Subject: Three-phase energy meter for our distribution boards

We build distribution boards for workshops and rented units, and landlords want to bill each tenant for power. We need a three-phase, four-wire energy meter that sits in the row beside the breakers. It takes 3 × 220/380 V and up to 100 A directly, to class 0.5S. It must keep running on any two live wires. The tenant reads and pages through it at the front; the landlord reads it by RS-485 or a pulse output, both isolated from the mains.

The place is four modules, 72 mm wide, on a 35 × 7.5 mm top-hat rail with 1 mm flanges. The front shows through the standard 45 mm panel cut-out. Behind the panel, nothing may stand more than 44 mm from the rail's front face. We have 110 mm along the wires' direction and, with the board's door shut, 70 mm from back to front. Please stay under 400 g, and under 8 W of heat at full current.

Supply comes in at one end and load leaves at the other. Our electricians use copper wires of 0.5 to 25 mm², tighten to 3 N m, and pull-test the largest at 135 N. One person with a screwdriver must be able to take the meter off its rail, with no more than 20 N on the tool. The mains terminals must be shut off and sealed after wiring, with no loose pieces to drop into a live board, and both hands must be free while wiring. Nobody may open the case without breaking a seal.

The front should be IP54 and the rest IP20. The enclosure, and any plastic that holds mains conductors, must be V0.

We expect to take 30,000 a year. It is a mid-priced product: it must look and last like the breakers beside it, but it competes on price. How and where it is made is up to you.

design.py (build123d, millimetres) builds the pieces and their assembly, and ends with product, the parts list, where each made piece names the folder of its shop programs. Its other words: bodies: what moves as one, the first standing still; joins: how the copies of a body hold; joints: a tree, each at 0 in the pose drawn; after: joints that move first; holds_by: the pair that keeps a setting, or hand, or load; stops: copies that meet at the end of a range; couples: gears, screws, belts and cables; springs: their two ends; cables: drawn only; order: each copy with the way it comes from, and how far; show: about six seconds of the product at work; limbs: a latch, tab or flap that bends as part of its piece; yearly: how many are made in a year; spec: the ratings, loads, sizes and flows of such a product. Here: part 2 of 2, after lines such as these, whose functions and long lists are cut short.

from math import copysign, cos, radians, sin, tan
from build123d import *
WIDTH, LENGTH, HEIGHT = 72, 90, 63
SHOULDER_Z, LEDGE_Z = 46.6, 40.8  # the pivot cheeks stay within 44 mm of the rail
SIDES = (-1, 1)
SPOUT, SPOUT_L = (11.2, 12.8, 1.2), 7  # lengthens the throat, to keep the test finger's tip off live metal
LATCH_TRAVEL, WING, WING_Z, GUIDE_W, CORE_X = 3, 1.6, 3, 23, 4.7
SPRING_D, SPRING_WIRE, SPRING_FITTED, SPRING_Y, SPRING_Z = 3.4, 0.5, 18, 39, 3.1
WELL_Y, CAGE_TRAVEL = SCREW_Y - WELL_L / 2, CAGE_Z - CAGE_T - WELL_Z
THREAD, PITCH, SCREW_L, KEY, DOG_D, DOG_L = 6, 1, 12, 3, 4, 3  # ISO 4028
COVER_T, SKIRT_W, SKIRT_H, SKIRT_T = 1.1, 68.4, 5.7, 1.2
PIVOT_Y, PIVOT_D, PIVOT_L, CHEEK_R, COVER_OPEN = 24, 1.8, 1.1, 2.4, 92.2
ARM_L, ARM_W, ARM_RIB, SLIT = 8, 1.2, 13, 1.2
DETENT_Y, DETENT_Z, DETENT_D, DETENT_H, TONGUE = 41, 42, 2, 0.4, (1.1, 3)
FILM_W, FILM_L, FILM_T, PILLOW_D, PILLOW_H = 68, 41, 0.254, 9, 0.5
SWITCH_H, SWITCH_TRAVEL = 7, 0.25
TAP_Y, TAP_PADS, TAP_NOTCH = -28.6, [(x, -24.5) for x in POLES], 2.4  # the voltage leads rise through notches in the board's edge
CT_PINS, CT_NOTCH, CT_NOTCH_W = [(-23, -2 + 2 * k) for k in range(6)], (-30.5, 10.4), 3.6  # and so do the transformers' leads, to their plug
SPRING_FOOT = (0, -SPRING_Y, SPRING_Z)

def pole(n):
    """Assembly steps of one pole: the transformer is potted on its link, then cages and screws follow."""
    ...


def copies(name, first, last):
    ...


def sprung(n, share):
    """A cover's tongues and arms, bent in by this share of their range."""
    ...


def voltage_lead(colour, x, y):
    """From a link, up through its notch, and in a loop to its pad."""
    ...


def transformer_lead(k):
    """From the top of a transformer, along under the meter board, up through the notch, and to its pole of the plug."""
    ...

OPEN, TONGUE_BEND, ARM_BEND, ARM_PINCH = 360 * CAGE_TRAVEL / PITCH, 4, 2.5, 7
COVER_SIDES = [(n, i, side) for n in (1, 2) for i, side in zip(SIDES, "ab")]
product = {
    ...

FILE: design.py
    "couples": [{"follows": f"cage {n}", "drive": f"screw {n}", "ratio": -PITCH / 360, "between": [f"Cage-{n}", f"Terminal screw-{n}"]} for n in range(1, 9)],

    "stops": [
        {"joint": "latch", "at": 0, "between": ["Rail latch-1", "Base-1"]},
        {"joint": "latch", "at": LATCH_TRAVEL, "between": ["Rail latch-1", "Housing-1"]},
        *[{"joint": f"cover {n}", "at": at, "between": [f"Terminal cover-{n}", stop]} for n in (1, 2) for at, stop in ((0, "Housing-1"), (COVER_OPEN, "Front cap-1"))],
        # Fully open, the cage stands in its well and the screw turns free; a push on the key takes the thread up again
        *[{"joint": f"cage {n}", "at": at, "between": [f"Cage-{n}", stop]} for n in range(1, 9) for at, stop in ((0, f"Copper link-{(n - 1) % 4 + 1}"), (-CAGE_TRAVEL, "Base-1"))],
    ],
    "limbs": [
        *[{"name": f"detent {n}{side}", "of": f"Terminal cover-{n}", "at": [-SIDES[n - 1] * i * (SKIRT_W - TONGUE[0]) / 2, SIDES[n - 1] * DETENT_Y, SHOULDER_Z - 0.1], "axis": [0, -SIDES[n - 1] * i, 0], "range": [0, TONGUE_BEND],
           "box": [[i * SKIRT_W / 2 - 1.5, PIVOT_Y - DETENT_Y - 2, -SKIRT_H - 1], [i * SKIRT_W / 2 + 1.5, PIVOT_Y - DETENT_Y + 2, -0.1]]} for n, i, side in COVER_SIDES],
        *[{"name": f"arm {n}{side}", "of": f"Terminal cover-{n}", "at": [-SIDES[n - 1] * i * (SKIRT_W - ARM_W) / 2, SIDES[n - 1] * (PIVOT_Y + ARM_L - 0.1), SHOULDER_Z], "axis": [0, 0, i], "range": [0, ARM_PINCH],
           "box": [[i * SKIRT_W / 2 - 1.5, 0.1 - ARM_L, -2], [i * SKIRT_W / 2 + 1.5, 2, 2]]} for n, i, side in COVER_SIDES],
    ],
    "springs": [{"copy": "Latch spring-1", "from": ["case", SPRING_FOOT], "to": ["latch", [0, SPRING_FOOT[1] + SPRING_FITTED, SPRING_Z]]}],
    "cables": [  # soldered and plugged from above once the meter board is screwed down
        *[voltage_lead(colour, *pad) for colour, pad in zip(("brown", "black", "grey", "blue"), TAP_PADS)],
        *[transformer_lead(k) for k in range(len(CT_PINS))],
    ],
    "order": [
        {"put": ["Base-1"]},
        *[step for n in range(1, 5) for step in pole(n)],
        {"put": ["Rail latch-1"], "from": [0, -1, 0], "travel": 35},
        {"put": ["Latch spring-1"], "from": [0, 0, -1], "travel": 8},  # squeezed through the latch's window
        {"group": "meter board", "steps": [{"put": ["Meter board-1"]}, {"put": ["Pin socket-1", *copies("Signal terminal", 1, 2)], "from": [0, 0, 1], "travel": 10}]},
        {"put": ["@meter board"], "from": [0, 0, 1], "travel": 15},
        {"put": copies("Board screw", 1, 2), "from": [0, 0, 1], "travel": 12},
        {"put": ["Housing-1"], "from": [0, 0, 1], "travel": 55},
        {"put": copies("Case screw", 1, 2), "from": [0, 0, 1], "travel": 25},
        {"group": "display", "steps": [
            {"put": ["Display board-1"]},
            *[{"put": [f"Switch-{n}", f"Switch plunger-{n}"], "from": [0, 0, 1], "travel": 10} for n in (1, 2, 3)],
            {"put": ["Pin header-1"], "from": [0, 0, -1], "travel": 10},
            {"put": ["Backlight-1"], "from": [0, 0, 1], "travel": 10},
            {"put": ["LCD-1"], "from": [0, 0, 1], "travel": 12}]},
        {"group": "front", "steps": [
            {"put": ["Front cap-1"]},
            {"put": copies("Button", 1, 3), "from": [0, 0, -1], "travel": 18},
            {"put": ["@display"], "from": [0, 0, -1], "travel": 20},
            {"put": copies("Board screw", 3, 6), "from": [0, 0, -1], "travel": 25},
            {"put": ["Window pane-1"], "from": [0, 0, 1], "travel": 5},
            {"put": ["Window film-1"], "from": [0, 0, 1], "travel": 5}]},
        {"put": ["@front"], "from": [0, 0, 1], "travel": 25},
        {"put": copies("Terminal cover", 1, 2), "from": [0, 0, 1], "travel": 25},  # with their arms pinched in
    ],
    "show": [
        {"move": sprung(1, 1), "seconds": 0.1},
        {"move": {"cover 1": 90}, "seconds": 0.9},
        {"move": {f"screw {n}": OPEN for n in range(1, 5)}, "seconds": 1.5},
        {"move": {f"screw {n}": 0 for n in range(1, 5)}, "seconds": 1.2},
        {"move": {"cover 1": 0, "latch": LATCH_TRAVEL}, "seconds": 0.9},
        {"move": {**sprung(1, 0), "latch": 0, "button 2": SWITCH_TRAVEL}, "seconds": 0.4},
        {"light": True, "move": {"button 2": 0}, "seconds": 1},
    ],
    "spec": {"size": [WIDTH, LENGTH + 2 * SPOUT_L, HEIGHT + PILLOW_H], "grams": 300, "volts": 220, "watts": 2, "ip": 20,
             "work": [{"drive": "screw 1", "by": "hand", "out": "cage 1", "travel": round(CAGE_TRAVEL, 1)}],
             "loads": [{"joint": "screw 1", "newton_metres": 3}, {"joint": "latch", "newtons": 50},
                       {"on": "Cage-1", "newtons": 135, "way": [0, -1, 0]},  # pull on a 25 mm2 wire, IEC 60947-1
                       {"on": "Terminal screw-1", "newtons": 100, "way": [0, 0, -1]}]},
}
